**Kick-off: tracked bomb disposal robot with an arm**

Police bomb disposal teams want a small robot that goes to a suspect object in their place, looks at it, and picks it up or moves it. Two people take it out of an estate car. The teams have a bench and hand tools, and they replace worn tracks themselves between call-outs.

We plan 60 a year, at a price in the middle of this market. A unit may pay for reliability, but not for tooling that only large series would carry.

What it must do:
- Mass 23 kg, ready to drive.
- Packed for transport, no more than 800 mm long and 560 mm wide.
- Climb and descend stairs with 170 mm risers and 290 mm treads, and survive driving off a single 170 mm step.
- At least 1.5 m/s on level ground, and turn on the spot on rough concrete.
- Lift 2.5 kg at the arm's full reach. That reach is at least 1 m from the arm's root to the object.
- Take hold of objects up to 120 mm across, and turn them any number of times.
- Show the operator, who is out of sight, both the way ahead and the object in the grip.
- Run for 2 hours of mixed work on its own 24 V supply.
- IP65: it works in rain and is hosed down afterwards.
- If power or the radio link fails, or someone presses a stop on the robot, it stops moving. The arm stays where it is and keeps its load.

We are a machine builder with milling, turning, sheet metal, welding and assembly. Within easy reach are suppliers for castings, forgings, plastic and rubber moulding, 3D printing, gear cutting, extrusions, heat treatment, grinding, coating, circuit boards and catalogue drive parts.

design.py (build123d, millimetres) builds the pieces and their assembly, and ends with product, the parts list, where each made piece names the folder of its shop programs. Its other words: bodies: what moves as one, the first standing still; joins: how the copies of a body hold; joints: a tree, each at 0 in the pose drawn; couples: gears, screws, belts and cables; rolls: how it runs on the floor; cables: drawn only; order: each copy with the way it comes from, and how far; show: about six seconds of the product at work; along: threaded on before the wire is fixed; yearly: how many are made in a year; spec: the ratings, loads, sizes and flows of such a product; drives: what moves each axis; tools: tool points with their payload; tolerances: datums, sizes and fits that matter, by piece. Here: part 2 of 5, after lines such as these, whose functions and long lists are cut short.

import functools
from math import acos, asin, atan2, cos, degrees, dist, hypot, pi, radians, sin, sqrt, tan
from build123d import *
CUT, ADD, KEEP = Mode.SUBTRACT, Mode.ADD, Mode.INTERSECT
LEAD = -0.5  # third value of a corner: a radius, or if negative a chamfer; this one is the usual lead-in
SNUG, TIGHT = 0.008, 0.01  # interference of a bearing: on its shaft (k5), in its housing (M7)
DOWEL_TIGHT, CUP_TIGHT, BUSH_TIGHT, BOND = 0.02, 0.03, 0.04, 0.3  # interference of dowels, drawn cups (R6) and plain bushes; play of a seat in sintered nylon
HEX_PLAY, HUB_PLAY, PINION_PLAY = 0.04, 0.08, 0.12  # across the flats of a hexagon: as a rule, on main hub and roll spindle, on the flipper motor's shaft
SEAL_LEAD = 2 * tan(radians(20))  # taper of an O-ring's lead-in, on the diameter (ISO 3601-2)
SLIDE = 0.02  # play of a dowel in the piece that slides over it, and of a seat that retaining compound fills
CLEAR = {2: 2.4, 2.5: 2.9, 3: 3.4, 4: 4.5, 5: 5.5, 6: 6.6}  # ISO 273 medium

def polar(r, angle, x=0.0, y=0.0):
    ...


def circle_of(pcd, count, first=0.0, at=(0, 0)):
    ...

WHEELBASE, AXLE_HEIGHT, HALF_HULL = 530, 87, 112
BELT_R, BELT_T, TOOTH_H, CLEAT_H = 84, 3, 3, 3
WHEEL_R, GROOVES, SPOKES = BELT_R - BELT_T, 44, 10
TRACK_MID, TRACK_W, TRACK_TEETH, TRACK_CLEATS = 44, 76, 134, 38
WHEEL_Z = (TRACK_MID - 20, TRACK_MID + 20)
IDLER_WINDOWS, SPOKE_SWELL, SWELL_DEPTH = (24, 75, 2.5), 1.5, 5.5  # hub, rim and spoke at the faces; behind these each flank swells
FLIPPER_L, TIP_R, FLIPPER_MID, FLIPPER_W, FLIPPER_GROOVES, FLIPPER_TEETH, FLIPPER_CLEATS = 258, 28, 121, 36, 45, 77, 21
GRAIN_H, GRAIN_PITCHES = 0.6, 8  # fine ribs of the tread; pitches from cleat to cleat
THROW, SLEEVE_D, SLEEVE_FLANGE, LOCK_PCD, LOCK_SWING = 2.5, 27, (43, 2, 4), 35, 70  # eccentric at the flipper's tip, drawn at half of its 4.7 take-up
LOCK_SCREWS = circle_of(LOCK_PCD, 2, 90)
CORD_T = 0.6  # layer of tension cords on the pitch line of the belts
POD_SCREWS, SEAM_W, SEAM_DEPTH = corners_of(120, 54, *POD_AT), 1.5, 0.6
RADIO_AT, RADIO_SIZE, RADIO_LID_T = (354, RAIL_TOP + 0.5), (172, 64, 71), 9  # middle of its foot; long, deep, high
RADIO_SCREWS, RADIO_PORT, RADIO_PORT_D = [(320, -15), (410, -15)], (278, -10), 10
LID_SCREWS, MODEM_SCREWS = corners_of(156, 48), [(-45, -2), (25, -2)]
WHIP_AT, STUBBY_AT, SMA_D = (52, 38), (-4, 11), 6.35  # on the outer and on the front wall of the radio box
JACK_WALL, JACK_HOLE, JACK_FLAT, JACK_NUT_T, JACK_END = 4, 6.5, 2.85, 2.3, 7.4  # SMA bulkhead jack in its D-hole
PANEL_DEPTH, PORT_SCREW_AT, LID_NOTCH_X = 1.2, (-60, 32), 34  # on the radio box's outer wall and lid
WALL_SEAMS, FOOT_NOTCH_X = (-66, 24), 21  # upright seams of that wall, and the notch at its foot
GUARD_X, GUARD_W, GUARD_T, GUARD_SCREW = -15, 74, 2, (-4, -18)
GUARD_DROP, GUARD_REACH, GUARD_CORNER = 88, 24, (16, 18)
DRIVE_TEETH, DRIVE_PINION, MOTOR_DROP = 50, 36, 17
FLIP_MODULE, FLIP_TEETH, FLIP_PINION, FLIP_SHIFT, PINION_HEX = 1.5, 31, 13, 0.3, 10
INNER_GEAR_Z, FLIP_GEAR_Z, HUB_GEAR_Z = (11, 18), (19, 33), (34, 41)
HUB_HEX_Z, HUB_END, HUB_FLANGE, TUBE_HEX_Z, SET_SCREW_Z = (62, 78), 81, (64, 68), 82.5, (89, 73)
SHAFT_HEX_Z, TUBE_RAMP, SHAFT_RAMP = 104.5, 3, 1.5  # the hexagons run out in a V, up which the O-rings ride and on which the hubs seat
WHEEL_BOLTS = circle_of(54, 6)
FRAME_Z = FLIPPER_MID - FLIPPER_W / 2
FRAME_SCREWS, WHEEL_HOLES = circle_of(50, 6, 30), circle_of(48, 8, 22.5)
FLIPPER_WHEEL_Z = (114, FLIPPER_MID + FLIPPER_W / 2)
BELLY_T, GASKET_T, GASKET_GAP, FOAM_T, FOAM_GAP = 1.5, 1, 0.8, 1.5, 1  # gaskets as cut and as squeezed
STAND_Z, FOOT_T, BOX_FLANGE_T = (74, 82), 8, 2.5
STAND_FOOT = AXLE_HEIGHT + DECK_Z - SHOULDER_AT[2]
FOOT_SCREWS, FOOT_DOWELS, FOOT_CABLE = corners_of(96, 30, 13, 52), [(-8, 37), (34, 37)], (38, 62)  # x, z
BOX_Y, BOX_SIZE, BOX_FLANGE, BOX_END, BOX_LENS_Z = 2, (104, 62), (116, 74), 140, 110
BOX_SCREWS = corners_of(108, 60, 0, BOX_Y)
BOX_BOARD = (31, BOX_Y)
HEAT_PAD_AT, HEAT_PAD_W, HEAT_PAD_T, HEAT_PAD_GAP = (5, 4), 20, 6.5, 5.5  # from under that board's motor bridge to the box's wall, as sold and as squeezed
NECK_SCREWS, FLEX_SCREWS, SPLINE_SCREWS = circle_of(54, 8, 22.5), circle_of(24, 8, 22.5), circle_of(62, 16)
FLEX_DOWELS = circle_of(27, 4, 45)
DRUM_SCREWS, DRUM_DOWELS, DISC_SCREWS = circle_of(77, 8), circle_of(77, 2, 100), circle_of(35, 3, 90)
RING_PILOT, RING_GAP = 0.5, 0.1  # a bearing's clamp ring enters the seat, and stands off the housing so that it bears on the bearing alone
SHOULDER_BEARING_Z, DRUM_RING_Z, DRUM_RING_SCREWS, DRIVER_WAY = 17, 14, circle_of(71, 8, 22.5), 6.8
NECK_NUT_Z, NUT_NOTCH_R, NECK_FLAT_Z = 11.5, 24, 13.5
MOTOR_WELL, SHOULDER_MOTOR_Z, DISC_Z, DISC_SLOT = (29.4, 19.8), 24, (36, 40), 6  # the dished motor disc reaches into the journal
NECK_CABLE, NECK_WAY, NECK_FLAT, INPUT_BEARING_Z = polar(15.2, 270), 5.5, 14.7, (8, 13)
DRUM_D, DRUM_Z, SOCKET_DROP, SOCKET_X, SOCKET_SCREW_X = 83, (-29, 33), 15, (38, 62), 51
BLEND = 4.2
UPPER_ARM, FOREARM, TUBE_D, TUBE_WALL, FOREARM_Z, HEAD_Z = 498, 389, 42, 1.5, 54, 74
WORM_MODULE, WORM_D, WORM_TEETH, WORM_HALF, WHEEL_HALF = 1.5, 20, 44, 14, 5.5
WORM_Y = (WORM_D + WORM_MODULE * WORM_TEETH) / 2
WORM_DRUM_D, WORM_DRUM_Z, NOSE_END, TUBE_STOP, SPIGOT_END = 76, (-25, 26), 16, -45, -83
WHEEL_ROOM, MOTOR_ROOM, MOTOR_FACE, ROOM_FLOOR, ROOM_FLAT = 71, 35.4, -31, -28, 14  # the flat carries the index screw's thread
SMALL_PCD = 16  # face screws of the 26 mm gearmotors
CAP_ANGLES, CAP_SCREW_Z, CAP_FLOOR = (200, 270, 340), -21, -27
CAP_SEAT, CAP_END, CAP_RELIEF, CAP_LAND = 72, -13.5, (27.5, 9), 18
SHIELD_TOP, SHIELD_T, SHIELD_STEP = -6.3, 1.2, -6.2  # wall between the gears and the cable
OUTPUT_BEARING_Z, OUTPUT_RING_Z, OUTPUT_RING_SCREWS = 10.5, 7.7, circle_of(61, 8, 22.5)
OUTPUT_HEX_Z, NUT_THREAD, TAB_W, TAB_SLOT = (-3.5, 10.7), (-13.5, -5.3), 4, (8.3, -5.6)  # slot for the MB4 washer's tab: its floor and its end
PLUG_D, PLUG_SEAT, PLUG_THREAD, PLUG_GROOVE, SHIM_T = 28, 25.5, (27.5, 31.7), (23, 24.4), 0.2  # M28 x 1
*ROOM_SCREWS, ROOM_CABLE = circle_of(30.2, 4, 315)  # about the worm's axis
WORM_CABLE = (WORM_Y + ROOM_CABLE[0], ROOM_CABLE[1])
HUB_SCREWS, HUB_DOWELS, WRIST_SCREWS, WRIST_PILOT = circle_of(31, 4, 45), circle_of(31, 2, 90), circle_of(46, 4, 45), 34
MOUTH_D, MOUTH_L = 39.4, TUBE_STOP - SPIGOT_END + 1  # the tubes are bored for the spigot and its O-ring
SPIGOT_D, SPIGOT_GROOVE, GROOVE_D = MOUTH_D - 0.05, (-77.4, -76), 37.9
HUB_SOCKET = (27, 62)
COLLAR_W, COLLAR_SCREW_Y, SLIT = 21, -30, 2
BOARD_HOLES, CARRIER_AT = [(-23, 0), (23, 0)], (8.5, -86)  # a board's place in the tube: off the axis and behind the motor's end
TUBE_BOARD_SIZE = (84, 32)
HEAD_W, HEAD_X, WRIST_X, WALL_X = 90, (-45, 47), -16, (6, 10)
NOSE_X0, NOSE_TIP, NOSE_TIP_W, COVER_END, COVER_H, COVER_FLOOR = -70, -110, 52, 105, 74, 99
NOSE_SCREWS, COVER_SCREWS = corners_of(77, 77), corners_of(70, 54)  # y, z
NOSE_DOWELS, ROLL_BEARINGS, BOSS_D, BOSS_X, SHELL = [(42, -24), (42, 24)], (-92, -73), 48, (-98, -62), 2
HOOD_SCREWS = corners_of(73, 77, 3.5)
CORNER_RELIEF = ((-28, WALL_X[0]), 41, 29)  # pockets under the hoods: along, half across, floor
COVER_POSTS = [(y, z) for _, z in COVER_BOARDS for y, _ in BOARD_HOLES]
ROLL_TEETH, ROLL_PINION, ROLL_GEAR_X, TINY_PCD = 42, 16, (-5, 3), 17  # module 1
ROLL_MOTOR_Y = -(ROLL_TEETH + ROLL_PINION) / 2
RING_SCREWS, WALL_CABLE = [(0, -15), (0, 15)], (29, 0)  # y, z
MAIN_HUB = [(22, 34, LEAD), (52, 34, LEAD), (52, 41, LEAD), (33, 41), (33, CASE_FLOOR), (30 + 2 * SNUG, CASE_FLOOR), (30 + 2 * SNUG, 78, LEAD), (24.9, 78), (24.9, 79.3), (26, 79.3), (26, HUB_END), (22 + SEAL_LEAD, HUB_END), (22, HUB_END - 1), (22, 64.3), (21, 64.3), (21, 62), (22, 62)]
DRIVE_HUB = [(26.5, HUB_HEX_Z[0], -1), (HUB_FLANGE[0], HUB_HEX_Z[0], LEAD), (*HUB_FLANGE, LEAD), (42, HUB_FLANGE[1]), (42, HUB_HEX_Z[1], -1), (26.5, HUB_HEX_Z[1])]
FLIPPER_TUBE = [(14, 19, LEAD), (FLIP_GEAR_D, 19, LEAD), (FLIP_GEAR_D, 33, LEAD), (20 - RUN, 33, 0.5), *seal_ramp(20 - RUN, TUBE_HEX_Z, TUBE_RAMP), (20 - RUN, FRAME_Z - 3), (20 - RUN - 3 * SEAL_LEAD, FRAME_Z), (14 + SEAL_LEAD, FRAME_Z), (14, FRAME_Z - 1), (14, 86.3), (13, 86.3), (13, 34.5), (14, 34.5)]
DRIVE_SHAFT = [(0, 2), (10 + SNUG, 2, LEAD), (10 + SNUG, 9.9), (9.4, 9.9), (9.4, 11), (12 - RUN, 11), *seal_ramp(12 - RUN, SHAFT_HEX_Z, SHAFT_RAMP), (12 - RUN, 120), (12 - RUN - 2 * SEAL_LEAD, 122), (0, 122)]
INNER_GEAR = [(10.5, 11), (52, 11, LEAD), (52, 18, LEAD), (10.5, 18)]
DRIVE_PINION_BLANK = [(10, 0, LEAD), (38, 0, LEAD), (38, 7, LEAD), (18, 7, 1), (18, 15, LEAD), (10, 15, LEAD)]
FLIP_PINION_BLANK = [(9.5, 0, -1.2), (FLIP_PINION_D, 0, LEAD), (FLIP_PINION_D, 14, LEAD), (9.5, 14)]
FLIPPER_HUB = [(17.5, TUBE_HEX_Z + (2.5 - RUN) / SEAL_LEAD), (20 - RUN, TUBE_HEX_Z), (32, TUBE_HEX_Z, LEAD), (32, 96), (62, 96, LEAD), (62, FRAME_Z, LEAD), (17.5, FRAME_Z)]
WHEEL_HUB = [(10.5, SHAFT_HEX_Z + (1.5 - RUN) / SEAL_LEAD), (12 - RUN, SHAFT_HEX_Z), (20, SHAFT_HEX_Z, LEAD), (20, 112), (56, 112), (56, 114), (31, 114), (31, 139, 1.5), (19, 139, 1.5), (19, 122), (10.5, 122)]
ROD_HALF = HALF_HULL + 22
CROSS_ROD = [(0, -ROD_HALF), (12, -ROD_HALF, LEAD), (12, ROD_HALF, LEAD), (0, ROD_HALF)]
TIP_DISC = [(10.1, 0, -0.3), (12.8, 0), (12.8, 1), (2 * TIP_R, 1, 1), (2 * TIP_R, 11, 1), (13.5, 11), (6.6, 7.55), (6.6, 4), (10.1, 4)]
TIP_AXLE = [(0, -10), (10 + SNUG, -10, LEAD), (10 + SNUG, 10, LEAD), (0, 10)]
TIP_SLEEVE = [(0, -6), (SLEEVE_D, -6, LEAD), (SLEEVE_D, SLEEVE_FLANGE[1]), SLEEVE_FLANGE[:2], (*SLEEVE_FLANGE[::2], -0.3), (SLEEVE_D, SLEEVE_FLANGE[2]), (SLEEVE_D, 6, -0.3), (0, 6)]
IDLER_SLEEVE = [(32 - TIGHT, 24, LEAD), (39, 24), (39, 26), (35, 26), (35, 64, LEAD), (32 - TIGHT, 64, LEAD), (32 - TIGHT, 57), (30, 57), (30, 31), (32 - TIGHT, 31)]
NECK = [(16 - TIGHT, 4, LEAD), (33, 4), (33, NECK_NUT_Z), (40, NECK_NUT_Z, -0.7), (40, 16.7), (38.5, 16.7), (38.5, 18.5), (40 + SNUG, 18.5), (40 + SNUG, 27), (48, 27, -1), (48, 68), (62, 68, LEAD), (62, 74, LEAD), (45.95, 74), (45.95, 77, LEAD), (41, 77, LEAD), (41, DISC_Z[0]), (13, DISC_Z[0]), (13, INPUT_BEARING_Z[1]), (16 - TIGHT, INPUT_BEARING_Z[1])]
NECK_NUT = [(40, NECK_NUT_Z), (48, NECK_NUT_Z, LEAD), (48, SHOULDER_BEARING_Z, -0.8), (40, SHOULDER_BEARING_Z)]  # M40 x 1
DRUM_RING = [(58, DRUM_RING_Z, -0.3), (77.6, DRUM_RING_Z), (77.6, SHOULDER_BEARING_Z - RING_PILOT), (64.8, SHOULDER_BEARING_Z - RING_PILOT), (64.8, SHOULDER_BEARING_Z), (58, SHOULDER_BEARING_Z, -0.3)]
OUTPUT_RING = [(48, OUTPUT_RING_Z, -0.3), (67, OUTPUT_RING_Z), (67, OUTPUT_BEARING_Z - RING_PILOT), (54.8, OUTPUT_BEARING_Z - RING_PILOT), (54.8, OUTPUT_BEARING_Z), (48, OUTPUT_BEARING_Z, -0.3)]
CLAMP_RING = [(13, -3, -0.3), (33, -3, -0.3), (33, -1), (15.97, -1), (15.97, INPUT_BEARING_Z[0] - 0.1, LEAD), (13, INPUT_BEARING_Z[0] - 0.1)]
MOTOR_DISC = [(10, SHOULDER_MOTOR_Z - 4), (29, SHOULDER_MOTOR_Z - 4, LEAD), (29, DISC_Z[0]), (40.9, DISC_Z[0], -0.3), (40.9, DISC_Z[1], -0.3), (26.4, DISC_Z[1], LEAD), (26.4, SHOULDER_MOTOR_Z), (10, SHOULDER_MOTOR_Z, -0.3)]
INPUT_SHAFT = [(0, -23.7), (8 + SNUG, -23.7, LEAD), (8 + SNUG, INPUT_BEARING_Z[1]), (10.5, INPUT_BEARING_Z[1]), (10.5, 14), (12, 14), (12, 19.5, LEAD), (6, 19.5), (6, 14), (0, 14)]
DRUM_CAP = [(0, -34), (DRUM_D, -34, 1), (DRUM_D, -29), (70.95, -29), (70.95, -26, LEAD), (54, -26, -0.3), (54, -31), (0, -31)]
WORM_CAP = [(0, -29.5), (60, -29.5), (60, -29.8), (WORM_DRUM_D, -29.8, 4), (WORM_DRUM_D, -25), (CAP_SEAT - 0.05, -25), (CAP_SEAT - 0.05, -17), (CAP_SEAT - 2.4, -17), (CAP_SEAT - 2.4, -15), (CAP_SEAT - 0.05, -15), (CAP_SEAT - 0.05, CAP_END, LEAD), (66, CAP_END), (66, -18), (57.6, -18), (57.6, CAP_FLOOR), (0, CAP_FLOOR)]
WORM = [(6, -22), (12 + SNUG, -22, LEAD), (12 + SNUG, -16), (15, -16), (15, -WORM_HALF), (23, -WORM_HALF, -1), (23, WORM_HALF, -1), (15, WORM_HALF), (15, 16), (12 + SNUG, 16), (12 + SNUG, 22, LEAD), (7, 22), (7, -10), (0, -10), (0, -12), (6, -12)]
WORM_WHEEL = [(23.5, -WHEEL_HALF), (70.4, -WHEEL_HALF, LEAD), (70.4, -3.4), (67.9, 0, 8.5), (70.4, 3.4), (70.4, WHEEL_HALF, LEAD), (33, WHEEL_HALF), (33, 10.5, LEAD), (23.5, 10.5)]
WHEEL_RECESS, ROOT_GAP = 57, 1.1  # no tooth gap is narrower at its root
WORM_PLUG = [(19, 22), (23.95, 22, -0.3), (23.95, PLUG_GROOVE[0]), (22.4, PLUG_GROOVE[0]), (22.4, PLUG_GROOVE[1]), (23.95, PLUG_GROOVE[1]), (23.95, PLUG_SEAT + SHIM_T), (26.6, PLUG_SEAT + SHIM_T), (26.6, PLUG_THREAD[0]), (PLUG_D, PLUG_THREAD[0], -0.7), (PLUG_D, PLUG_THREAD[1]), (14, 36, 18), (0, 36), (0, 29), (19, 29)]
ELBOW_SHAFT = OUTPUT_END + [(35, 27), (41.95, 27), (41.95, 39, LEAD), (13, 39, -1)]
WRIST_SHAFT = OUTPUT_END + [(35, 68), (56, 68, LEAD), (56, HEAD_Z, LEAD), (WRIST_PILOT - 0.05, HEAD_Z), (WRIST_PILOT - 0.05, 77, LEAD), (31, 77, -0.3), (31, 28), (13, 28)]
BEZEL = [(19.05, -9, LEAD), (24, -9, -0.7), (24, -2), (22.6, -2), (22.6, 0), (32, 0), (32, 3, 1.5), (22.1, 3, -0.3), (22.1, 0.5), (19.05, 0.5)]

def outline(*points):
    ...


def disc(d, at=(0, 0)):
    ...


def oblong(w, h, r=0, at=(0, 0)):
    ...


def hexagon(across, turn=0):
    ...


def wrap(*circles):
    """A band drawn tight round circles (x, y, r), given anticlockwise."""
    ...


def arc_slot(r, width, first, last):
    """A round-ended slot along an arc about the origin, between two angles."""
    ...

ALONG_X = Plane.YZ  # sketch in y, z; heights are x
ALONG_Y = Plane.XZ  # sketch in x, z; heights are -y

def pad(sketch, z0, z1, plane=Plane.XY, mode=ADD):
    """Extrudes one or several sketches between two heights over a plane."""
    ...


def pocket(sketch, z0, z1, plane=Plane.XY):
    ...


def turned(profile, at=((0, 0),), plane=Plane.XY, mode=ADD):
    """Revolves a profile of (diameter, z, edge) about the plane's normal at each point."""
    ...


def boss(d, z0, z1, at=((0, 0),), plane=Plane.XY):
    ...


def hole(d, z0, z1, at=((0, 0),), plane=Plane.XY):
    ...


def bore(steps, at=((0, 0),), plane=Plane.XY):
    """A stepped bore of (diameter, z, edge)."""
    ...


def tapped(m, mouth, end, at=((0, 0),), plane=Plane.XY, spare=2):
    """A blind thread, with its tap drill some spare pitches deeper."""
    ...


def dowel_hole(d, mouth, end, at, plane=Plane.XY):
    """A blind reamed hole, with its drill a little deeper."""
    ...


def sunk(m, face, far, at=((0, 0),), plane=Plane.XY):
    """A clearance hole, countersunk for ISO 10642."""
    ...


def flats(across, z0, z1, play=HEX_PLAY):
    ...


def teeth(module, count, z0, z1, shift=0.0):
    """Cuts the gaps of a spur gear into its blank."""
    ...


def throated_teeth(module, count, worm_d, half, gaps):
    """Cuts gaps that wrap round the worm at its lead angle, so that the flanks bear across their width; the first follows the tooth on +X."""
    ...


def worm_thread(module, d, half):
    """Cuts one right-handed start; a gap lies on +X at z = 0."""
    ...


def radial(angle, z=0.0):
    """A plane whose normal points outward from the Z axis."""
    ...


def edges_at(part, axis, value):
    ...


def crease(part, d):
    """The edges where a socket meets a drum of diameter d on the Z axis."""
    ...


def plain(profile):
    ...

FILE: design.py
def make_cross_rod():
    with BuildPart() as p:
        turned(CROSS_ROD)
        for j in (-1, 1):
            tapped(6, j * ROD_HALF, j * (ROD_HALF - 13))
    return p.part


# ================================================================ radio box: Z up from its foot, -Y outward
def d_shape(d, flat):
    """Round, with a flat toward +Y."""
    return disc(d) - oblong(d, d, 0, (0, flat + d / 2))


def make_radio_box():
    long, deep, high = RADIO_SIZE
    inner_side = lambda points: [(x - RADIO_AT[0], y - RADIO_AT[1]) for x, y in points]
    with BuildPart() as p:
        pad(oblong(long, deep, 10), 0, high)
        x, y = long / 2 - JACK_WALL, deep / 2 - 3
        end, flank, land = 63, 13, deep / 2 - PANEL_DEPTH - JACK_WALL  # corners for the lid's screws, and a land for the whip's jack
        thick = [(30, -y), (38, -land), (end + (x - end) * (y - land) / (y - flank), -land)]
        for floor, inner, outer in ((5, y - 5, thick), (33, y, thick), (47, y, [(end, -y)])):
            pocket(outline(*[(*q, 8.5) for q in ((-x, -flank), (-end, -y), *outer, (x, -flank), (x, flank), (end, inner), (-end, inner), (-x, flank))]), floor, high)
        pocket([oblong(48, 56, 3.5, (WHIP_AT[0] - 1, 36)), oblong(13, 8, 3.2, (PORT_SCREW_AT[0], 6)), oblong(20, 8, 3.5, (FOOT_NOTCH_X, 0))], deep / 2 - PANEL_DEPTH, deep / 2, ALONG_Y)
        pocket([oblong(SEAM_W, high, 0, (seam, high / 2)) for seam in WALL_SEAMS], deep / 2 - SEAM_DEPTH, deep / 2, ALONG_Y)
        hole(3, y - 2, deep / 2, [PORT_SCREW_AT], ALONG_Y)  # port for the leak test
        tapped(3, high, high - 7, LID_SCREWS)
        hole(4, -deep / 2, -deep / 2 + 8, inner_side(RADIO_SCREWS), ALONG_Y)
        hole(RADIO_PORT_D, -deep / 2, -10, inner_side([RADIO_PORT]), ALONG_Y)
        pocket(Pos(*WHIP_AT) * d_shape(JACK_HOLE, JACK_FLAT), land, deep / 2, ALONG_Y)  # SMA bulkhead jack
        pocket(Pos(*STUBBY_AT) * d_shape(JACK_HOLE, JACK_FLAT), -long / 2, -x, ALONG_X)  # SMA bulkhead jack
        hole(3, 0, 5, MODEM_SCREWS)
    return p.part


def make_radio_lid():
    long, deep, _ = RADIO_SIZE
    with BuildPart() as p:
        pad(oblong(long, deep, 10), 0, RADIO_LID_T)
        fillet(edges_at(p.part, 2, RADIO_LID_T), 3)
        pocket(oblong(18, 16, 3.5, (LID_NOTCH_X, -deep / 2)), RADIO_LID_T - 3.5, RADIO_LID_T)
        pocket(oblong(long - 30, 41, 7, (0, 8)), 0, RADIO_LID_T - 2.5)
        boss(6, -FOAM_GAP, 0, LID_SCREWS)  # stops for the foam gasket
        bore([(6, RADIO_LID_T), (6, 5), (CLEAR[3], 5), (CLEAR[3], -FOAM_GAP)], LID_SCREWS)
        tapped(4, RADIO_LID_T, 2.4, [GUARD_SCREW])
    return p.part


def make_radio_guard():
    """Origin on the outer top edge of the lid."""
    t, half = GUARD_T, GUARD_W / 2
    with BuildPart() as p:
        pad(outline((-t, -GUARD_DROP), (0, -GUARD_DROP), (0, 0, t), (GUARD_REACH, 0), (GUARD_REACH, t), (-t, t, 2 * t)), -half, half, ALONG_X)
        pocket([outline((i * half, GUARD_REACH - GUARD_CORNER[1]), (i * half, GUARD_REACH), (i * (half - GUARD_CORNER[0]), GUARD_REACH)) for i in (-1, 1)], -1, t)
        hole(CLEAR[4], 0, t, [(GUARD_SCREW[0] - GUARD_X, GUARD_SCREW[1] + RADIO_SIZE[1] / 2)])
    return p.part


# ================================================================ track and flipper gearing
def make_main_hub():
    with BuildPart() as p:
        turned(MAIN_HUB)
        teeth(1, DRIVE_TEETH, *HUB_GEAR_Z)
        flats(27, *HUB_HEX_Z, HUB_PLAY)
    return p.part


def make_drive_hub():
    with BuildPart() as p:
        turned(DRIVE_HUB)
        pocket(hexagon(27), *HUB_HEX_Z)
        hole(4, HUB_HEX_Z[0], HUB_FLANGE[1], WHEEL_BOLTS)
        hole(5, 12, 22, plane=radial(90, SET_SCREW_Z[1]))
    return p.part


def make_flipper_tube():
    with BuildPart() as p:
        turned(FLIPPER_TUBE)
        teeth(FLIP_MODULE, FLIP_TEETH, *FLIP_GEAR_Z, -FLIP_SHIFT)
        flats(18, TUBE_HEX_Z + TUBE_RAMP, FRAME_Z)
    return p.part


def make_drive_shaft():
    with BuildPart() as p:
        turned(DRIVE_SHAFT)
        flats(11, *INNER_GEAR_Z)
        flats(11, SHAFT_HEX_Z + SHAFT_RAMP, 122)
        tapped(5, 122, 111)
    return p.part


def make_inner_gear():
    with BuildPart() as p:
        turned(INNER_GEAR)
        teeth(1, DRIVE_TEETH, *INNER_GEAR_Z)
        pocket(hexagon(11), *INNER_GEAR_Z)
        hole(10, *INNER_GEAR_Z, circle_of(30, 6, 30))
    return p.part


def make_drive_pinion():
    with BuildPart() as p:
        turned(DRIVE_PINION_BLANK)
        teeth(1, DRIVE_PINION, 0, 7)
        pocket(oblong(6.4, 3, 0, (3.2, 0)), 0, 15)  # DIN 6885, 3 x 3
    return p.part


def make_flipper_pinion():
    width = FLIP_GEAR_Z[1] - FLIP_GEAR_Z[0]
    with BuildPart() as p:
        turned(FLIP_PINION_BLANK)
        teeth(FLIP_MODULE, FLIP_PINION, 0, width, FLIP_SHIFT)
        pocket(hexagon(PINION_HEX), 0, width)
    return p.part


def make_flipper_hub():
    with BuildPart() as p:
        turned(FLIPPER_HUB)
        pocket(hexagon(18), TUBE_HEX_Z, FRAME_Z)
        hole(4, 96, FRAME_Z, FRAME_SCREWS)
        hole(5, 8, 17, plane=radial(90, SET_SCREW_Z[0]))
    return p.part


def make_wheel_hub():
    with BuildPart() as p:
        turned(WHEEL_HUB)
        pocket(hexagon(11), SHAFT_HEX_Z, 122)
        hole(3.2, 112, 114, WHEEL_HOLES[::2])
    return p.part


# ================================================================ wheels
def sharp_corners(face):
    """The sharp corners of a face."""
    meeting = lambda v: [e.tangent_at(e.param_at_point(v)) for e in face.edges() if e.distance_to(v) < 1e-5]
    return [v for v in face.vertices() if meeting(v)[0].cross(meeting(v)[1]).length > 0.1]


def spoke_windows(hub_r, rim_r, thick, inset=0):
    """The openings between the S-shaped spokes, or what lies so far inside them."""
    hub_r, rim_r, thick = hub_r + inset, rim_r - inset, thick + 2 * inset
    path = [polar(r, a) for r, a in ((22, -17), (31, -26), (40, -27.5), (47, -20), (51, -10), (55.5, -2), (62, 1), (69, 0), (78, -3))]
    with BuildSketch() as spoke:
        with BuildLine():
            Spline(path)
        trace(line_width=thick)
    ring = disc(2 * rim_r) - disc(2 * hub_r) - [Rot(0, 0, 360 / SPOKES * k) * spoke.sketch for k in (0, 1)]
    window = ring.faces().sort_by(SortBy.AREA)[0]
    for at_rim, radius in ((True, 7), (False, 4)):
        window = window.fillet_2d(radius - inset, [v for v in sharp_corners(window) if (hypot(v.X, v.Y) > 50) == at_rim])
    return [Rot(0, 0, 360 / SPOKES * k) * window for k in range(SPOKES)]


def belt_grooves(z0, z1, count=GROOVES):
    groove = outline((WHEEL_R - 3.3, -2.2), (WHEEL_R + 0.5, -3.6), (WHEEL_R + 0.5, 3.6), (WHEEL_R - 3.3, 2.2))
    pocket([Rot(0, 0, 360 / count * k) * groove for k in range(count)], z0, z1)


def make_drive_wheel():
    (z0, z1), face, (flange_d, flange_z) = WHEEL_Z, HUB_HEX_Z[1], HUB_FLANGE
    with BuildPart() as p:
        # dished over the gear case and bolted to its hub's flange
        seat = [(42 + BOND, face), (42 + BOND, flange_z, LEAD), (flange_d + 1, flange_z), (flange_d + 1, 55.5)]
        turned([(148, z0), (2 * WHEEL_R, z0), (2 * WHEEL_R, z1), (142, z1), (138, 70), (100, face), *seat, (92, 55.5), (110, 50), (148, 50)])
        pocket(spoke_windows(36, 74, 3.5), 50, face)
        belt_grooves(z0, z1)
        hole(CLEAR[4], flange_z, face, WHEEL_BOLTS)
    return p.part


def make_idler_wheel():
    (z0, z1), seat = WHEEL_Z, 35 + BOND
    mouth, waist = (spoke_windows(*IDLER_WINDOWS, inset)[0].outer_wire() for inset in (0, SPOKE_SWELL))
    window = Solid.make_loft([Pos(0, 0, z) * wire for z, wire in ((z0, mouth), (z0 + SWELL_DEPTH, waist), (z1 - SWELL_DEPTH, waist), (z1, mouth))], ruled=True)
    with BuildPart() as p:
        turned([(39.6, z0), (2 * WHEEL_R, z0), (2 * WHEEL_R, z1), (seat, z1), (seat, z0 + 2, LEAD), (39.6, z0 + 2)])
        add([Rot(0, 0, 360 / SPOKES * k) * window for k in range(SPOKES)], mode=CUT)
        belt_grooves(z0, z1)
    return p.part


def make_idler_sleeve():
    return plain(IDLER_SLEEVE)


def make_tip_sleeve():
    """An eccentric: a pin wrench in its slots turns it until the belt is taut, and two screws lock it."""
    with BuildPart() as p:
        turned(TIP_SLEEVE)
        seat = [(19.6, 6), (19 - TIGHT, 5.7), (19 - TIGHT, 1), (16, 1)]
        bore(both_sides(seat), [(0, THROW)])
        pocket([arc_slot(LOCK_PCD / 2, CLEAR[3], a - LOCK_SWING, a + LOCK_SWING) for a in (90, 270)], *SLEEVE_FLANGE[1:])
    return p.part

def make_flipper_wheel():
    z0, z1 = FLIPPER_WHEEL_Z
    lane = (FLIPPER_MID - 3.7, FLIPPER_MID + 3.7)
    with BuildPart() as p:
        turned([(31.4, z0, LEAD), (2 * WHEEL_R, z0), (2 * WHEEL_R, lane[0]), (147, lane[0]), (147, lane[1]), (2 * WHEEL_R, lane[1]), (2 * WHEEL_R, z1), (31.4, z1)])
        pocket(spoke_windows(28, 71, 3.5), z0, z1)
        belt_grooves(z0, z1, FLIPPER_GROOVES)
        hole(2.3, z0, z1, WHEEL_HOLES)
    return p.part


def make_tip_disc():
    with BuildPart() as p:
        turned(TIP_DISC)
        hole(2, 8, 11, circle_of(34, 8))
    return p.part


def make_tip_axle():
    with BuildPart() as p:
        turned(TIP_AXLE)
        hole(6, -10, 10)
    return p.part


def root_beams():
    back = FRAME_Z - 16
    with BuildPart() as p:
        pad(disc(76) + [wrap((6, j * 31, 6), (126, j * 40, 5)) for j in (-1, 1)] + wrap((34, 0, 3), (84, 0, 3)) + wrap((84, -36, 3), (84, 36, 3)), back, FRAME_Z + 2)
        hole(62.6, back, FRAME_Z)
        hole(7, 28, 42, plane=radial(90, SET_SCREW_Z[0]))
        pocket(outline((90, back), (140, back), (140, FRAME_Z), (131, FRAME_Z)), -60, 60, ALONG_Y)
    return p.part


def make_flipper_frame():
    """X runs from the axle to the tip."""
    beams = root_beams()
    mid, inner, outer = FLIPPER_MID, FRAME_Z + 1, FRAME_Z + FLIPPER_W - 1
    skid_r = WHEEL_R - TOOTH_H - 0.5
    lean = degrees(asin((WHEEL_R - TOOTH_H - TIP_R) / FLIPPER_L))
    taper = lambda inset: wrap((0, 0, skid_r - inset), (FLIPPER_L, 0, TIP_R - 0.5 - inset))
    between = (taper(0) - disc(2 * WHEEL_R + 4) - disc(2 * TIP_R + 3, (FLIPPER_L, 0))) & oblong(FLIPPER_L - 60, 200, 0, (FLIPPER_L / 2 + 20, 0))
    on_skid = lambda j, face: Rot(0, 0, -j * lean) * Pos(0, j * skid_r) * face
    rib = lambda a, b: wrap((*a, 1.5), (*b, 1.5))
    with BuildPart() as p:
        pad(between, inner + 8, inner + 11)
        pad(between - taper(22), inner, outer)
        ribs = [rib((170, 0), (226, 0)), rib((104, -18), (104, 18)), rib((84.5, 0), (104, 0))]
        ribs += [rib((170, 0), (104, j * 18)) for j in (-1, 1)]
        ribs += [rib((x, j * y), (x + 9, j * (56.6 - (x + 9) * tan(radians(lean)) + 0.5))) for x, y in ((104, 18), (136, 9.3), (168, 0.6), (198, 0)) for j in (-1, 1)]
        for r in ribs:
            pad(r, inner + 2, inner + 22)
        cells = [on_skid(j, oblong(26.5, 14, 2.5, (88 + 30 * k, -j * 11))) for k in range(5) for j in (-1, 1)]
        pocket(cells[4:], inner, mid - 6)
        pocket(cells, mid + 6, outer)
        pocket(taper(-1) - taper(4), mid - 3.7, mid + 3.7)
        # hub plate behind the wheel, beams that tie it to the skids, and tongue between the tip discs
        plate = taper(5) & oblong(160, 200, 0, (15, 0)) & (disc(76) + outline((0, -38), (95, -64), (95, 64), (0, 38)))
        pad(plate - (taper(22) - disc(2 * WHEEL_R + 14)), FRAME_Z, FRAME_Z + 6)
        add(beams)
        pad(between & disc(2 * WHEEL_R + 14), FRAME_Z + 5, inner + 10)
        sleeve, flange_z = (FLIPPER_L, -THROW), mid + SLEEVE_FLANGE[1]
        pad(wrap((FLIPPER_L - 36, 0, 18), (*sleeve, SLEEVE_FLANGE[0] / 2)), mid - 6, mid + 6)
        pocket(wrap((*sleeve, SLEEVE_FLANGE[0] / 2 + 0.5), (FLIPPER_L + 15, -THROW, 35)), flange_z, mid + 6)
        bore([(SLEEVE_D + 1.3, flange_z), (SLEEVE_D + BOND, flange_z - 0.5), (SLEEVE_D + BOND, mid - 6)], [sleeve])
        hole(4, flange_z - 5, flange_z, [(FLIPPER_L + x, y - THROW) for x, y in LOCK_SCREWS])
        hole(22, FRAME_Z, FRAME_Z + 6)
        sunk(4, FRAME_Z + 6, FRAME_Z, FRAME_SCREWS)
    return p.part


# ================================================================ belts: the big wheel at the origin, the other on +X, Z across
def stations(r0, r1, length, count, first=0.0):
    """Evenly spaced places round a belt, X along it and Y outward, from the back of the big wheel."""
    lean = asin((r0 - r1) / length)
    run, arc0, arc1 = length * cos(lean), r0 * (pi / 2 + lean), r1 * (pi - 2 * lean)
    for k in range(count):
        s = (k + first) / count * (2 * arc0 + 2 * run + arc1)
        if s < arc0 or s > arc0 + 2 * run + arc1:
            way = pi + (s if s < arc0 else s - 2 * arc0 - 2 * run - arc1) / r0
            at = polar(r0, degrees(way))
        elif s < arc0 + run:
            way = 1.5 * pi + lean
            at = polar(s - arc0, degrees(lean), *polar(r0, degrees(way)))
        elif s < arc0 + run + arc1:
            way = 1.5 * pi + lean + (s - arc0 - run) / r1
            at = polar(r1, degrees(way), length)
        else:
            way = pi / 2 - lean
            at = polar(s - arc0 - run - arc1, 180 - degrees(lean), *polar(r1, degrees(way), length))
        yield Pos(*at) * Rot(0, 0, degrees(way) - 90)


def tooth_places(r1, length, count, first=0.0):
    return list(stations(BELT_R - BELT_T / 2, r1 - BELT_T / 2, length, count, first))


def cord(r1, length, width):
    """The layer of tension cords; it reaches one edge of the belt, where the mould holds it."""
    round_wheels = lambda dr: wrap((0, 0, BELT_R - BELT_T / 2 + dr), (length, 0, r1 - BELT_T / 2 + dr))
    with BuildPart() as p:
        pad(round_wheels(CORD_T / 2) - round_wheels(-CORD_T / 2), -width / 2, width / 2 - 2)
    return p.part


def belt(r1, length, width, inside, cleat, cleats, first):
    """The tread's grain runs straight across, so that the mould opens"""
    cords = cord(r1, length, width)
    rib = outline((-1.5, -0.3), (1.5, -0.3), (0.9, GRAIN_H), (-0.9, GRAIN_H))
    grain = [at * rib for k, at in enumerate(stations(BELT_R, r1, length, cleats * GRAIN_PITCHES, first * GRAIN_PITCHES)) if k % GRAIN_PITCHES]
    with BuildPart() as p:
        pad(wrap((0, 0, BELT_R), (length, 0, r1)) + grain - wrap((0, 0, WHEEL_R), (length, 0, r1 - BELT_T)), -width / 2, width / 2)
        add(inside + [at * cleat for at in stations(BELT_R, r1, length, cleats, first)])
        add(cords, mode=CUT)
    return p.part


def make_main_cord():
    return cord(BELT_R, WHEELBASE, TRACK_W)


def make_flipper_cord():
    return cord(TIP_R + TOOTH_H + BELT_T, FLIPPER_L, FLIPPER_W)


TOOTH = [(-2.9, -0.5), (-1.75, -4.5), (-1.15, -9.5), (1.15, -9.5), (1.75, -4.5), (2.9, -0.5)]
LUG_Z = (22.5, 25)


def belt_tooth(across):
    """A tooth under the pitch line, with its guide lug; across is its outline in (y, z)."""
    with BuildPart() as p:
        pad(outline(*TOOTH), -50, 50)
        pad(outline(*across), -5, 5, ALONG_X, KEEP)
    return p.part


def belt_cleat(across):
    with BuildPart() as p:
        pad(outline((-3.8, -1), (3.8, -1), (2.8, CLEAT_H), (-2.8, CLEAT_H)), -50, 50)
        pad(outline(*across), -5, 5, ALONG_X, KEEP)
    return p.part


def both_sides(half):
    return half + [(y, -z, *edge) for y, z, *edge in half[::-1]]


@functools.cache
def make_main_belt():
    edge, tip = TRACK_W / 2, -BELT_T / 2 - TOOTH_H
    lug = [(-0.5, edge), (tip + 1, edge), (tip - 5, LUG_Z[1]), (tip - 5, LUG_Z[0]), (tip, 21.3)]
    tooth = belt_tooth(lug + [(tip, -21.3), (-0.5, -21.3)])
    loose = belt_tooth([(y, -z) for y, z in lug + [(-0.5, 21.3)]])  # the lugs of one edge stand between the teeth, so that the mould opens
    inside = [at * shape for shape, first in ((tooth, 0), (loose, 0.5)) for at in tooth_places(BELT_R, WHEELBASE, TRACK_TEETH, first)]
    cleat = belt_cleat(both_sides([(-1, edge), (CLEAT_H, edge), (CLEAT_H, 7), (1.2, 3)]))
    return belt(BELT_R, WHEELBASE, TRACK_W, inside, cleat, TRACK_CLEATS, 0.2)


@functools.cache
def make_flipper_belt():
    edge, tip = FLIPPER_W / 2, -BELT_T / 2 - TOOTH_H
    tooth = belt_tooth(both_sides([(-0.5, edge), (tip, edge), (tip, 3.2), (tip - 3.5, 2.4)]))
    cleat = belt_cleat(both_sides([(-1, edge), (CLEAT_H, edge), (CLEAT_H, 5), (0.8, 3.5)]))
    r = TIP_R + TOOTH_H + BELT_T
    return belt(r, FLIPPER_L, FLIPPER_W, [at * tooth for at in tooth_places(r, FLIPPER_L, FLIPPER_TEETH, 0.5)], cleat, FLIPPER_CLEATS, 0)


# ================================================================ shoulder
def make_arm_stand():
    z0, z1 = STAND_Z
    foot_top = STAND_FOOT + FOOT_T
    with BuildPart() as p:
        pad(oblong(*BOX_FLANGE, 8, (0, BOX_Y)), z0, z1)
        # column and foot, behind the camera box
        pad(outline((-28.5, foot_top), (-22, foot_top, 6.4), (-22, -33, 5), (30, -33, 18), (30, -8, 5), (48, -8, 5), (48, foot_top, 6.4), (54.5, foot_top), (54.5, foot_top - 1), (-28.5, foot_top - 1)), z0 - 22, z0)
        under = BOX_Y - BOX_FLANGE[1] / 2
        pad(outline((-22, -84, 5), (42, -84, 5), (42, under, 6.5), (49, under), (49, under + 1), (-29, under + 1), (-29, under), (-22, under, 6.5)), z0, z1 - 3.5)
        pocket(oblong(46, 56, 6.5, (5, -66)), z0 - 22, z0 - 2)
        pad(oblong(110, FOOT_T, 0, (13, STAND_FOOT + FOOT_T / 2)), z0 - 45, z0)
        hole(46, z0, z1)
        sunk(4, z1, z0, NECK_SCREWS)
        hole(3, z0, z1, BOX_SCREWS)
        hole(CLEAR[6], -STAND_FOOT, -foot_top, FOOT_SCREWS, ALONG_Y)
        hole(5 + SLIDE, -STAND_FOOT, -foot_top, FOOT_DOWELS, ALONG_Y)
        hole(12, -STAND_FOOT, 22, [FOOT_CABLE], ALONG_Y)
        pocket(wrap((FOOT_CABLE[0], -24, 6.5), (FOOT_CABLE[0], -17, 6.5)), FOOT_CABLE[1] - 7, z1)
    return p.part


def make_camera_box():
    z0, (w, h) = STAND_Z[1], BOX_SIZE
    with BuildPart() as p:
        pad(oblong(w, h, 10, (0, BOX_Y)), z0, BOX_END)
        fillet(edges_at(p.part, 2, BOX_END), 2)
        pad(oblong(*BOX_FLANGE, 8, (0, BOX_Y)), z0, z0 + BOX_FLANGE_T)
        pocket(oblong(w - 9, h - 6, 7, (1.5, BOX_Y)), z0, BOX_END - 7.5)
        x, wall = BOX_BOARD[0], h / 2 - 3
        side = [(6 - w / 2, wall, 7), (x - 3.5, wall, 6.4), (x - 3.5, wall - 8.5, 2), (x + 3.5, wall - 8.5, 2), (x + 3.5, wall, 6.4), (w / 2 - 3, wall, 7)]
        pocket(Pos(0, BOX_Y) * outline(*both_sides(side)), z0, BOX_END - 2.5)  # leaves two lugs that keep the board off the wall
        hole(CLEAR[3], z0, z0 + BOX_FLANGE_T, BOX_SCREWS)
        hole(24, -w / 2, -w / 2 + 6, [(BOX_Y, BOX_LENS_Z)], ALONG_X)  # M24 x 1
        tapped(3, BOX_END - 7.5, BOX_END - 2.8, [(BOX_BOARD[0], BOX_BOARD[1] + x) for x, _ in BOARD_HOLES])
    return p.part


def make_thermal_pad():
    with BuildPart() as p:
        pad(oblong(HEAT_PAD_W, HEAT_PAD_W), -HEAT_PAD_T / 2, HEAT_PAD_T / 2)
    return p.part


def make_lens_bezel():
    return plain(BEZEL)


def make_shoulder_neck():
    with BuildPart() as p:
        turned(NECK)
        hole(*MOTOR_WELL, DISC_Z[0])
        hole(4, 68, 74, NECK_SCREWS)
        tapped(5, 4, 16.5, FLEX_SCREWS)
        dowel_hole(3 - DOWEL_TIGHT, 4, 10, FLEX_DOWELS)
        tapped(3, DISC_Z[0], DISC_Z[0] - 6, DISC_SCREWS)
        hole(NECK_WAY, 4, DISC_Z[0], [NECK_CABLE])
        pocket(oblong(30, 10, 0, (0, -NECK_FLAT - 5)), 4, NECK_FLAT_Z)  # room for the cable's bend
    return p.part


def make_neck_nut():
    """Clamps the inner ring of the shoulder's bearing; a socket takes its four notches."""
    with BuildPart() as p:
        turned(NECK_NUT)
        pocket([wrap((*polar(NUT_NOTCH_R, a), 2), (*polar(NUT_NOTCH_R + 4, a), 2)) for a in range(0, 360, 90)], NECK_NUT_Z, SHOULDER_BEARING_Z)
    return p.part


def drum_ring_outline():
    lobed = (disc(68) + [disc(DRIVER_WAY - 0.6, q) for q in DRUM_RING_SCREWS]).face()
    return lobed.fillet_2d(2.1, sharp_corners(lobed))


def make_drum_clamp_ring():
    """Clamps the outer ring of the shoulder's bearing; its lobes pass down the driver's ways in the drum."""
    with BuildPart() as p:
        turned(DRUM_RING)
        pad(drum_ring_outline(), DRUM_RING_Z, SHOULDER_BEARING_Z, mode=KEEP)
        hole(3.2, DRUM_RING_Z, SHOULDER_BEARING_Z, DRUM_RING_SCREWS)
    return p.part


def make_clamp_ring():
    """Its spigot centres the flexspline on the neck and shuts the input bearing into its seat."""
    with BuildPart() as p:
        turned(CLAMP_RING)
        hole(CLEAR[5], -3, -1, FLEX_SCREWS)
    return p.part


def make_motor_disc():
    face = SHOULDER_MOTOR_Z
    with BuildPart() as p:
        turned(MOTOR_DISC)
        hole(CLEAR[3], *DISC_Z, DISC_SCREWS)
        bore([(5, face - 4), (5, face - 1.4), (CLEAR[2.5], face - 1.4), (CLEAR[2.5], face)], circle_of(SMALL_PCD, 3, 30))
        pocket(wrap((*NECK_CABLE, DISC_SLOT / 2), (0, -30, DISC_SLOT / 2)), face - 4, DISC_Z[1])
    return p.part


def make_input_shaft():
    with BuildPart() as p:
        turned(INPUT_SHAFT)
        pocket(oblong(14, 2), 15.5, 19.5)
        pocket(oblong(2, 10, 0, (4.5, 0)), -24, -11)
        tapped(4, -23.7, -15)
    return p.part


def make_shoulder_drum():
    (z0, z1), (x0, x1), drop = DRUM_Z, SOCKET_X, -SOCKET_DROP
    with BuildPart() as p:
        turned([(0, z0), (DRUM_D, z0), (DRUM_D, z1, -3), (64, z1), (64, z1 + 1), (0, z1 + 1)])
        pad(wrap((drop, 0, 23.5), (drop + 24, -6, 4), (drop + 24, 6, 4)), 0, x1, ALONG_X)
        fillet(crease(p.part, DRUM_D) + [e for e in p.edges().filter_by(GeomType.LINE) if abs(hypot((e @ 0.5).X, (e @ 0.5).Y) - DRUM_D / 2) < 1e-3 and e.length < 20], BLEND)
        # seats of seal, crossed roller bearing and its clamp ring
        floor = SHOULDER_BEARING_Z - RING_PILOT + RING_GAP
        bore([(72, z0), (71, z0 + 0.5), (71, floor), (65.6 - TIGHT, floor), (65 - TIGHT, floor + 0.3), (65 - TIGHT, 27), (53, 27), (53, 30), (58, 30), (58, z1 + 0.5), (59, z1 + 1)])
        hole(DRIVER_WAY, z0, floor, DRUM_RING_SCREWS)
        tapped(3, floor, floor + 7, DRUM_RING_SCREWS)
        tapped(3, z0, z0 + 7, DRUM_SCREWS)
        dowel_hole(3 - DOWEL_TIGHT, z0, z0 + 5, DRUM_DOWELS)
        bore([(TUBE_D + 1.1, x1), (TUBE_D + 0.1, x1 - 0.5), (TUBE_D + 0.1, x0)], [(drop, 0)], ALONG_X)
        hole(16, 20, x0, [(drop + 5, 6)], ALONG_X)
        bore([(10, -drop - 28), (10, -drop - 26), (5, -drop - 26), (5, -drop - 18)], [(SOCKET_SCREW_X, 0)], ALONG_Y)
    return p.part


def make_drum_cap():
    with BuildPart() as p:
        turned(DRUM_CAP)
        hole(CLEAR[3], -34, -29, DRUM_SCREWS)
        hole(3 + SLIDE, -34, -29, DRUM_DOWELS)
        tapped(3, -26, -30.7, SPLINE_SCREWS)
    return p.part


# ================================================================ tubes, along X from their root
TUBE_BORE = TUBE_D - 2 * TUBE_WALL
UPPER_TUBE_L, FOREARM_TUBE_L, SLIT_L = UPPER_ARM + TUBE_STOP - SOCKET_X[0], FOREARM + TUBE_STOP - HUB_SOCKET[0], 19


def arm_tube(length, socket_x, side):
    """The holes of the socket screw and of the index screw lie in one plane, which keeps the arm's axes parallel."""
    with BuildPart() as p:
        pad(disc(TUBE_D) - disc(TUBE_BORE), 0, length, ALONG_X)
        bore([(MOUTH_D + SEAL_LEAD, length), (MOUTH_D, length - 1), (MOUTH_D, length - MOUTH_L), (MOUTH_D - SEAL_LEAD, length - MOUTH_L - 1)], plane=ALONG_X)  # seat of the spigot, with a lead-in for its O-ring
        pocket(wrap((length - SLIT_L, 0, SLIT / 2), (length + 2, 0, SLIT / 2)), -TUBE_D, -15, ALONG_Y)
        hole(5.1, side * TUBE_D, side * 15, [(SOCKET_SCREW_X - socket_x, 0)], ALONG_Y)
        hole(4.1, 15, TUBE_D, [(length - COLLAR_W / 2, 0)], ALONG_Y)
    return p.part


def make_upper_tube():
    return arm_tube(UPPER_TUBE_L, SOCKET_X[0], -1)


def make_forearm_tube():
    return arm_tube(FOREARM_TUBE_L, HUB_SOCKET[0], 1)


def make_clamp_collar():
    """On the Z axis, with its lugs toward -Y."""
    y = COLLAR_SCREW_Y
    with BuildPart() as p:
        with BuildSketch():
            add(disc(TUBE_D + 8))
            add(outline((-12, -15), (-12, y - 8, 2), (12, y - 8, 2), (12, -15)))
        extrude(amount=COLLAR_W)
        fillet([e for e in p.edges().filter_by(Axis.Z) if abs(abs((e @ 0).X) - 12) < 1e-3 and (e @ 0).Y > -25], 4.5)
        pocket([outline((y - 8, z), (y - 3, z), (y - 8, z + j * 5)) for z, j in ((0, 1), (COLLAR_W, -1))], -13, 13, ALONG_X)
        bore([(TUBE_D + 1, 0), (TUBE_D, 0.5), (TUBE_D, COLLAR_W - 0.5), (TUBE_D + 1, COLLAR_W)])
        pocket(oblong(SLIT, 22, 0, (0, y)), 0, COLLAR_W)
        bore([(9.5, -12), (9.5, -7), (CLEAR[5], -7), (CLEAR[5], 0), (5, 0), (5, 12)], [(y, COLLAR_W / 2)], ALONG_X)
        sunk(4, TUBE_D / 2 + 4, TUBE_D / 2 - 1, plane=radial(90, COLLAR_W / 2))
    return p.part


# ================================================================ worm gearbox of elbow and wrist
def motor_room(play=0.0):
    """Round, with a flat toward +X."""
    r, flat = MOTOR_ROOM / 2 - play, ROOM_FLAT - play
    room = (disc(2 * r) - oblong(10, 40, 0, (flat + 5, 0))).face()
    return room.fillet_2d(8.2, [v for v in room.vertices() if abs(v.X - flat) < 1e-6])


def make_worm_housing():
    (z0, z1), r, axis = WORM_DRUM_Z, TUBE_D / 2, [(WORM_Y, 0)]
    with BuildPart() as p:
        boss(WORM_DRUM_D, z0 - 5, z1 + 5)
        turned([(0, TUBE_STOP), (TUBE_D, TUBE_STOP), (TUBE_D, NOSE_END + r, r), (0, NOSE_END + r)], [(0, 0)], Plane((0, WORM_Y, 0), x_dir=(0, 1, 0), z_dir=(1, 0, 0)))
        fillet(crease(p.part, WORM_DRUM_D), BLEND)
        pad(oblong(300, 300), z0, z1, mode=KEEP)
        g0, g1 = SPIGOT_GROOVE
        turned([(0, SPIGOT_END), (SPIGOT_D, SPIGOT_END, LEAD), (SPIGOT_D, g0), (GROOVE_D, g0), (GROOVE_D, g1), (SPIGOT_D, g1), (SPIGOT_D, TUBE_STOP), (0, TUBE_STOP)], axis, ALONG_X)
        # seat of cap and cable shield, room of the wheel, seats of clamp ring, crossed roller bearing and seal
        floor = OUTPUT_BEARING_Z - RING_PILOT + RING_GAP
        bore([(CAP_SEAT + 1, z0), (CAP_SEAT, z0 + 0.5), (CAP_SEAT, SHIELD_STEP), (WHEEL_ROOM, SHIELD_STEP), (WHEEL_ROOM, floor), (55.6 - TIGHT, floor), (55 - TIGHT, floor + 0.3), (55 - TIGHT, 20.5), (42, 20.5), (42, 22), (45, 22), (45, z1 - 0.5), (46, z1)])
        tapped(3, floor, floor + 7, OUTPUT_RING_SCREWS)
        # bore of the worm with the plug's thread and shoulder, and room of the gearmotor
        run_out = PLUG_SEAT + 1.5
        bore([(PLUG_D, NOSE_END + r), (PLUG_D, run_out), (PLUG_D - 1, run_out), (PLUG_D - 1, PLUG_SEAT), (24.8, PLUG_SEAT), (24, PLUG_SEAT - 0.4), (24, -22), (21, -22), (21, ROOM_FLOOR)], axis, ALONG_X)
        pocket(Pos(WORM_Y, 0) * motor_room(), SPIGOT_END, ROOM_FLOOR, ALONG_X)
        tapped(2, ROOM_FLOOR, ROOM_FLOOR + 5.6, [(WORM_Y + y, z) for y, z in ROOM_SCREWS], ALONG_X)
        hole(5, ROOM_FLOOR, -4, [WORM_CABLE], ALONG_X)
        hole(4, -WORM_Y - r, -WORM_Y - ROOM_FLAT, [(TUBE_STOP - COLLAR_W / 2, 0)], ALONG_Y)
        hole(5.5, floor, z1 - 2, [q for k, q in enumerate(circle_of(65, 24, 22.5)) if k % 3])  # lightening
        for angle in CAP_ANGLES:
            sunk(3, WORM_DRUM_D / 2, 34, plane=radial(angle, CAP_SCREW_Z))
    return p.part


def make_motor_flange():
    with BuildPart() as p:
        pad(motor_room(0.03), MOTOR_FACE, ROOM_FLOOR)
        pocket(wrap((*ROOM_CABLE, 2.6), (2 * ROOM_CABLE[0], 2 * ROOM_CABLE[1], 2.6)), MOTOR_FACE, ROOM_FLOOR)
        hole(10, MOTOR_FACE, ROOM_FLOOR)
        hole(CLEAR[2.5], MOTOR_FACE, ROOM_FLOOR, circle_of(SMALL_PCD, 3, 45))
        hole(2.2, MOTOR_FACE, ROOM_FLOOR, ROOM_SCREWS)
    return p.part


def make_board_carrier():
    """Bonded over the motor's end, which is its origin, it holds the joint's board in the dry tube; skids and a ring steady both."""
    (seat, middle), skid_d = CARRIER_AT, TUBE_D - 2 * TUBE_WALL - 0.8
    posts, tail = [(0, middle + z) for z, _ in BOARD_HOLES], middle - TUBE_BOARD_SIZE[0] / 2 - 4
    with BuildPart() as p:
        turned([(16, -2), (28, -2), (28, 12), (24 + BOND, 12, LEAD), (24 + BOND, 0), (16, 0)])
        pocket(wrap((0, 0, 3), (*ROOM_CABLE, 3)), -2, 12)
        pad(oblong(2, 12, 0, (seat + 3.5, 0)), tail, -1)
        skid = oblong(10, 2, 0, (seat + 9, 0)) & disc(skid_d)
        pad(skid, tail + 1, 10)
        pad([Rot(0, 0, a) * skid for a in (90, 180, 270)], 2, 10)
        turned([(skid_d - 3, tail), (skid_d, tail, -1), (skid_d, tail + 3), (skid_d - 3, tail + 3)])
        boss(8, seat, seat + 5.5, posts, ALONG_X)
        hole(4, seat, seat + 4.5, posts, ALONG_X)
    return p.part


def make_output_clamp_ring():
    with BuildPart() as p:
        turned(OUTPUT_RING)
        hole(3.2, OUTPUT_RING_Z, OUTPUT_BEARING_Z, OUTPUT_RING_SCREWS)
    return p.part


def make_cable_shield():
    """A dish between the housing's step and the cap. It shuts worm, wheel and lock nut off from the cable, and its eye leads the cable into the shaft."""
    top, under, d, axis = SHIELD_TOP, SHIELD_TOP - SHIELD_T, CAP_SEAT - BOND, [(WORM_Y, 0)]
    cup_d, cup, wall = 38, NUT_THREAD[0] - 0.7, 2 * SHIELD_T
    with BuildPart() as p:
        turned([(d, top), (d, CAP_END), (d - wall, CAP_END), (d - wall, under), (cup_d + wall, under), (cup_d + wall, cup - SHIELD_T, 2), (10, cup - SHIELD_T, 1.5),
                (10, cup + 2.5, 0.4), (12.2, cup + 2.5, LEAD), (12.2, cup), (cup_d, cup, 0.8), (cup_d, top)])  # fmt: skip
        pocket(wrap((*WORM_CABLE, 2.8), (WORM_CABLE[0], CAP_END - 3, 2.8)), ROOM_FLOOR, 0, ALONG_X)
        # trough round the worm
        boss(26, -20, 20, axis, ALONG_X)
        hole(24, -20, 20, axis, ALONG_X)
        pad(disc(d), CAP_FLOOR, top, mode=KEEP)
        # a tongue in one of the cap's reliefs keeps it from turning
        pad(cap_reliefs(BOND)[0] - disc(60), CAP_SCREW_Z - 1, under)
    return p.part


def cap_reliefs(play=0.0):
    r, width = CAP_RELIEF
    return [arc_slot(r, width - play, a + CAP_LAND, a + (b - a) % 360 - CAP_LAND) for a, b in zip(CAP_ANGLES, CAP_ANGLES[1:] + CAP_ANGLES[:1])]


def make_worm_cap():
    with BuildPart() as p:
        turned(WORM_CAP)
        pocket(cap_reliefs(), CAP_FLOOR, -18)
        for angle in CAP_ANGLES:
            tapped(3, CAP_SEAT / 2, 31.2, plane=radial(angle, CAP_SCREW_Z), spare=1.5)
    return p.part


def make_worm():
    with BuildPart() as p:
        turned(WORM)
        worm_thread(WORM_MODULE, WORM_D, WORM_HALF)
        pocket(oblong(14, 2), -22, -18)
    return p.part


def make_worm_wheel():
    with BuildPart() as p:
        turned(WORM_WHEEL)
        throated_teeth(WORM_MODULE, WORM_TEETH, WORM_D, WHEEL_HALF, range(WORM_TEETH))
        pocket(hexagon(24), -WHEEL_HALF, 10.5)
        pocket(disc(WHEEL_RECESS) - disc(33), -2, WHEEL_HALF)
        hole(10, -WHEEL_HALF, -2, circle_of(45, 8))
    return p.part


def make_worm_plug():
    """It is drawn to 15 Nm on its shoulder; the shim under that is chosen to preload the worm's bearings by 100 N."""
    with BuildPart() as p:
        turned(WORM_PLUG)
        hole(3.1, 31, 37, circle_of(16, 2))  # for a pin wrench
    return p.part


def wheel_seat():
    """The hexagon for the worm wheel, and the slot for the inner tab of its DIN 5406 washer."""
    floor, end = TAB_SLOT
    flats(24, *OUTPUT_HEX_Z)
    pocket(wrap((0, NUT_THREAD[0] - 3, TAB_W / 2), (0, end, TAB_W / 2)), -11, -floor, ALONG_Y)


def make_elbow_shaft():
    with BuildPart() as p:
        turned(ELBOW_SHAFT)
        wheel_seat()
        tapped(5, 39, 30.5, HUB_SCREWS)
        dowel_hole(4 - DOWEL_TIGHT, 39, 33, HUB_DOWELS)
    return p.part


def make_wrist_shaft():
    with BuildPart() as p:
        turned(WRIST_SHAFT)
        wheel_seat()
        hole(CLEAR[4], 68, HEAD_Z, WRIST_SCREWS)
    return p.part

def make_forearm_hub():
    (x0, x1), r, top = HUB_SOCKET, 24, FOREARM_Z + 24
    with BuildPart() as p:
        pad(outline((-r, -r, r), (60, -r), (60, r), (-r, r, r)), 28, top)
        fillet([e for e in edges_at(p.part, 2, top) if (e @ 0.5).X < 59], 15)
        pocket(oblong(60, 60, 0, (x0 - 2 + 30, 0)), 28, top)
        pad(wrap((0, FOREARM_Z, 23), (-24, FOREARM_Z + 6, 4), (-24, FOREARM_Z - 6, 4)), x0 - 2, x1, ALONG_X)
        bore([(10, 28), (10, 26), (5, 26), (5, 18)], [(SOCKET_SCREW_X, FOREARM_Z)], ALONG_Y)
        bore([(TUBE_D + 1.1, x1), (TUBE_D + 0.1, x1 - 0.5), (TUBE_D + 0.1, x0), (14, x0), (14, 0)], [(0, FOREARM_Z)], ALONG_X)
        bore([(43, 28), (42, 28.5), (42, 39), (16, 39), (16, FOREARM_Z + 7)])
        bore([(9, top), (9, 62), (CLEAR[5], 62), (CLEAR[5], 39)], HUB_SCREWS)
        dowel_hole(4 + SLIDE, 39, 44, HUB_DOWELS)
    return p.part


# ================================================================ head
def make_head_body():
    (x0, x1), half = HEAD_X, HEAD_W / 2
    with BuildPart() as p:
        pad(oblong(HEAD_W, HEAD_W, 2), x0, x1, ALONG_X)
        chamfer(edges_at(p.part, 0, x0), SEAM_DEPTH)
        # rooms before and behind the motor wall
        pocket(gear_room(), x0, WALL_X[0], ALONG_X)
        pocket(cover_room(), WALL_X[1], x1, ALONG_X)
        for j in (-1, 1):
            pocket(outline(*[(x, i * y, r) for i in (-1, 1) for x, y, r in ((WALL_X[1], 41, 5.5), (35.5, 41, 5.5), (35.5, 28, 1.9), (43, 28, 5.5))[::-i]]), j * 12, j * half)
            pocket(oblong(36, 58, 5.5, (-17, 0)), j * 40, j * half)
            (start, end), across, floor = CORNER_RELIEF
            pocket(oblong(end - start, 2 * across, 5.5, ((start + end) / 2, 0)), j * floor, j * half)
            pocket(oblong(50, 14, 6.5, (0, j * 28)), *WALL_X, ALONG_X)
            tapped(3, j * half, j * (half - 6), HOOD_SCREWS)
        tapped(4, x0, x0 + 7, NOSE_SCREWS, ALONG_X)
        dowel_hole(3 - DOWEL_TIGHT, x0, x0 + 4, NOSE_DOWELS, ALONG_X)
        tapped(3, x1, x1 - 7, COVER_SCREWS, ALONG_X)
        hole(10, *WALL_X, [(0, 0), (ROLL_MOTOR_Y, 0)], ALONG_X)
        hole(12, *WALL_X, [WALL_CABLE], ALONG_X)
        hole(3, *WALL_X, RING_SCREWS, ALONG_X)
        hole(CLEAR[2], *WALL_X, circle_of(TINY_PCD, 3, 270, (ROLL_MOTOR_Y, 0)), ALONG_X)
        hole(WRIST_PILOT, -half, -38, [(WRIST_X, 0)], ALONG_Y)
        hole(4, -half, -38, [(WRIST_X + x, z) for x, z in WRIST_SCREWS], ALONG_Y)
    return p.part


def gear_room():
    half = [(-43, 29), (-29, 43), (29, 43), (39, 33)]
    return outline(*[(y, z, 8) for y, z in half + [(y, -z) for y, z in half[::-1]]])


def cover_room():
    return outline(*[(i * y, j * z, 6.5) for i, j in ((1, 1), (-1, 1), (-1, -1), (1, -1)) for y, z in ((42, 12), (23.5, 34))[:: i * j]])


def make_head_cover():
    x0, floor = HEAD_X[1] + FOAM_GAP, COVER_END - SHELL
    with BuildPart() as p:
        pad(oblong(HEAD_W, COVER_H, 16), x0, COVER_END, ALONG_X)
        fillet(edges_at(p.part, 0, COVER_END), 2)
        # hollow, screw channels with stops for the gasket, and posts of the boards
        pocket(oblong(HEAD_W - 2 * SHELL, COVER_H - 2 * SHELL, 16 - SHELL) - [wrap((y, z, 5), (1.2 * y, 1.25 * z, 5)) for y, z in COVER_SCREWS], x0, floor, ALONG_X)
        boss(6, HEAD_X[1], x0, COVER_SCREWS, ALONG_X)
        bore([(6.2, COVER_END), (6.2, HEAD_X[1] + 6), (CLEAR[3], HEAD_X[1] + 6), (CLEAR[3], HEAD_X[1])], COVER_SCREWS, ALONG_X)
        boss(8, COVER_FLOOR, floor, COVER_POSTS, ALONG_X)
        hole(4, COVER_FLOOR, COVER_FLOOR + 4.5, COVER_POSTS, ALONG_X)
    return p.part
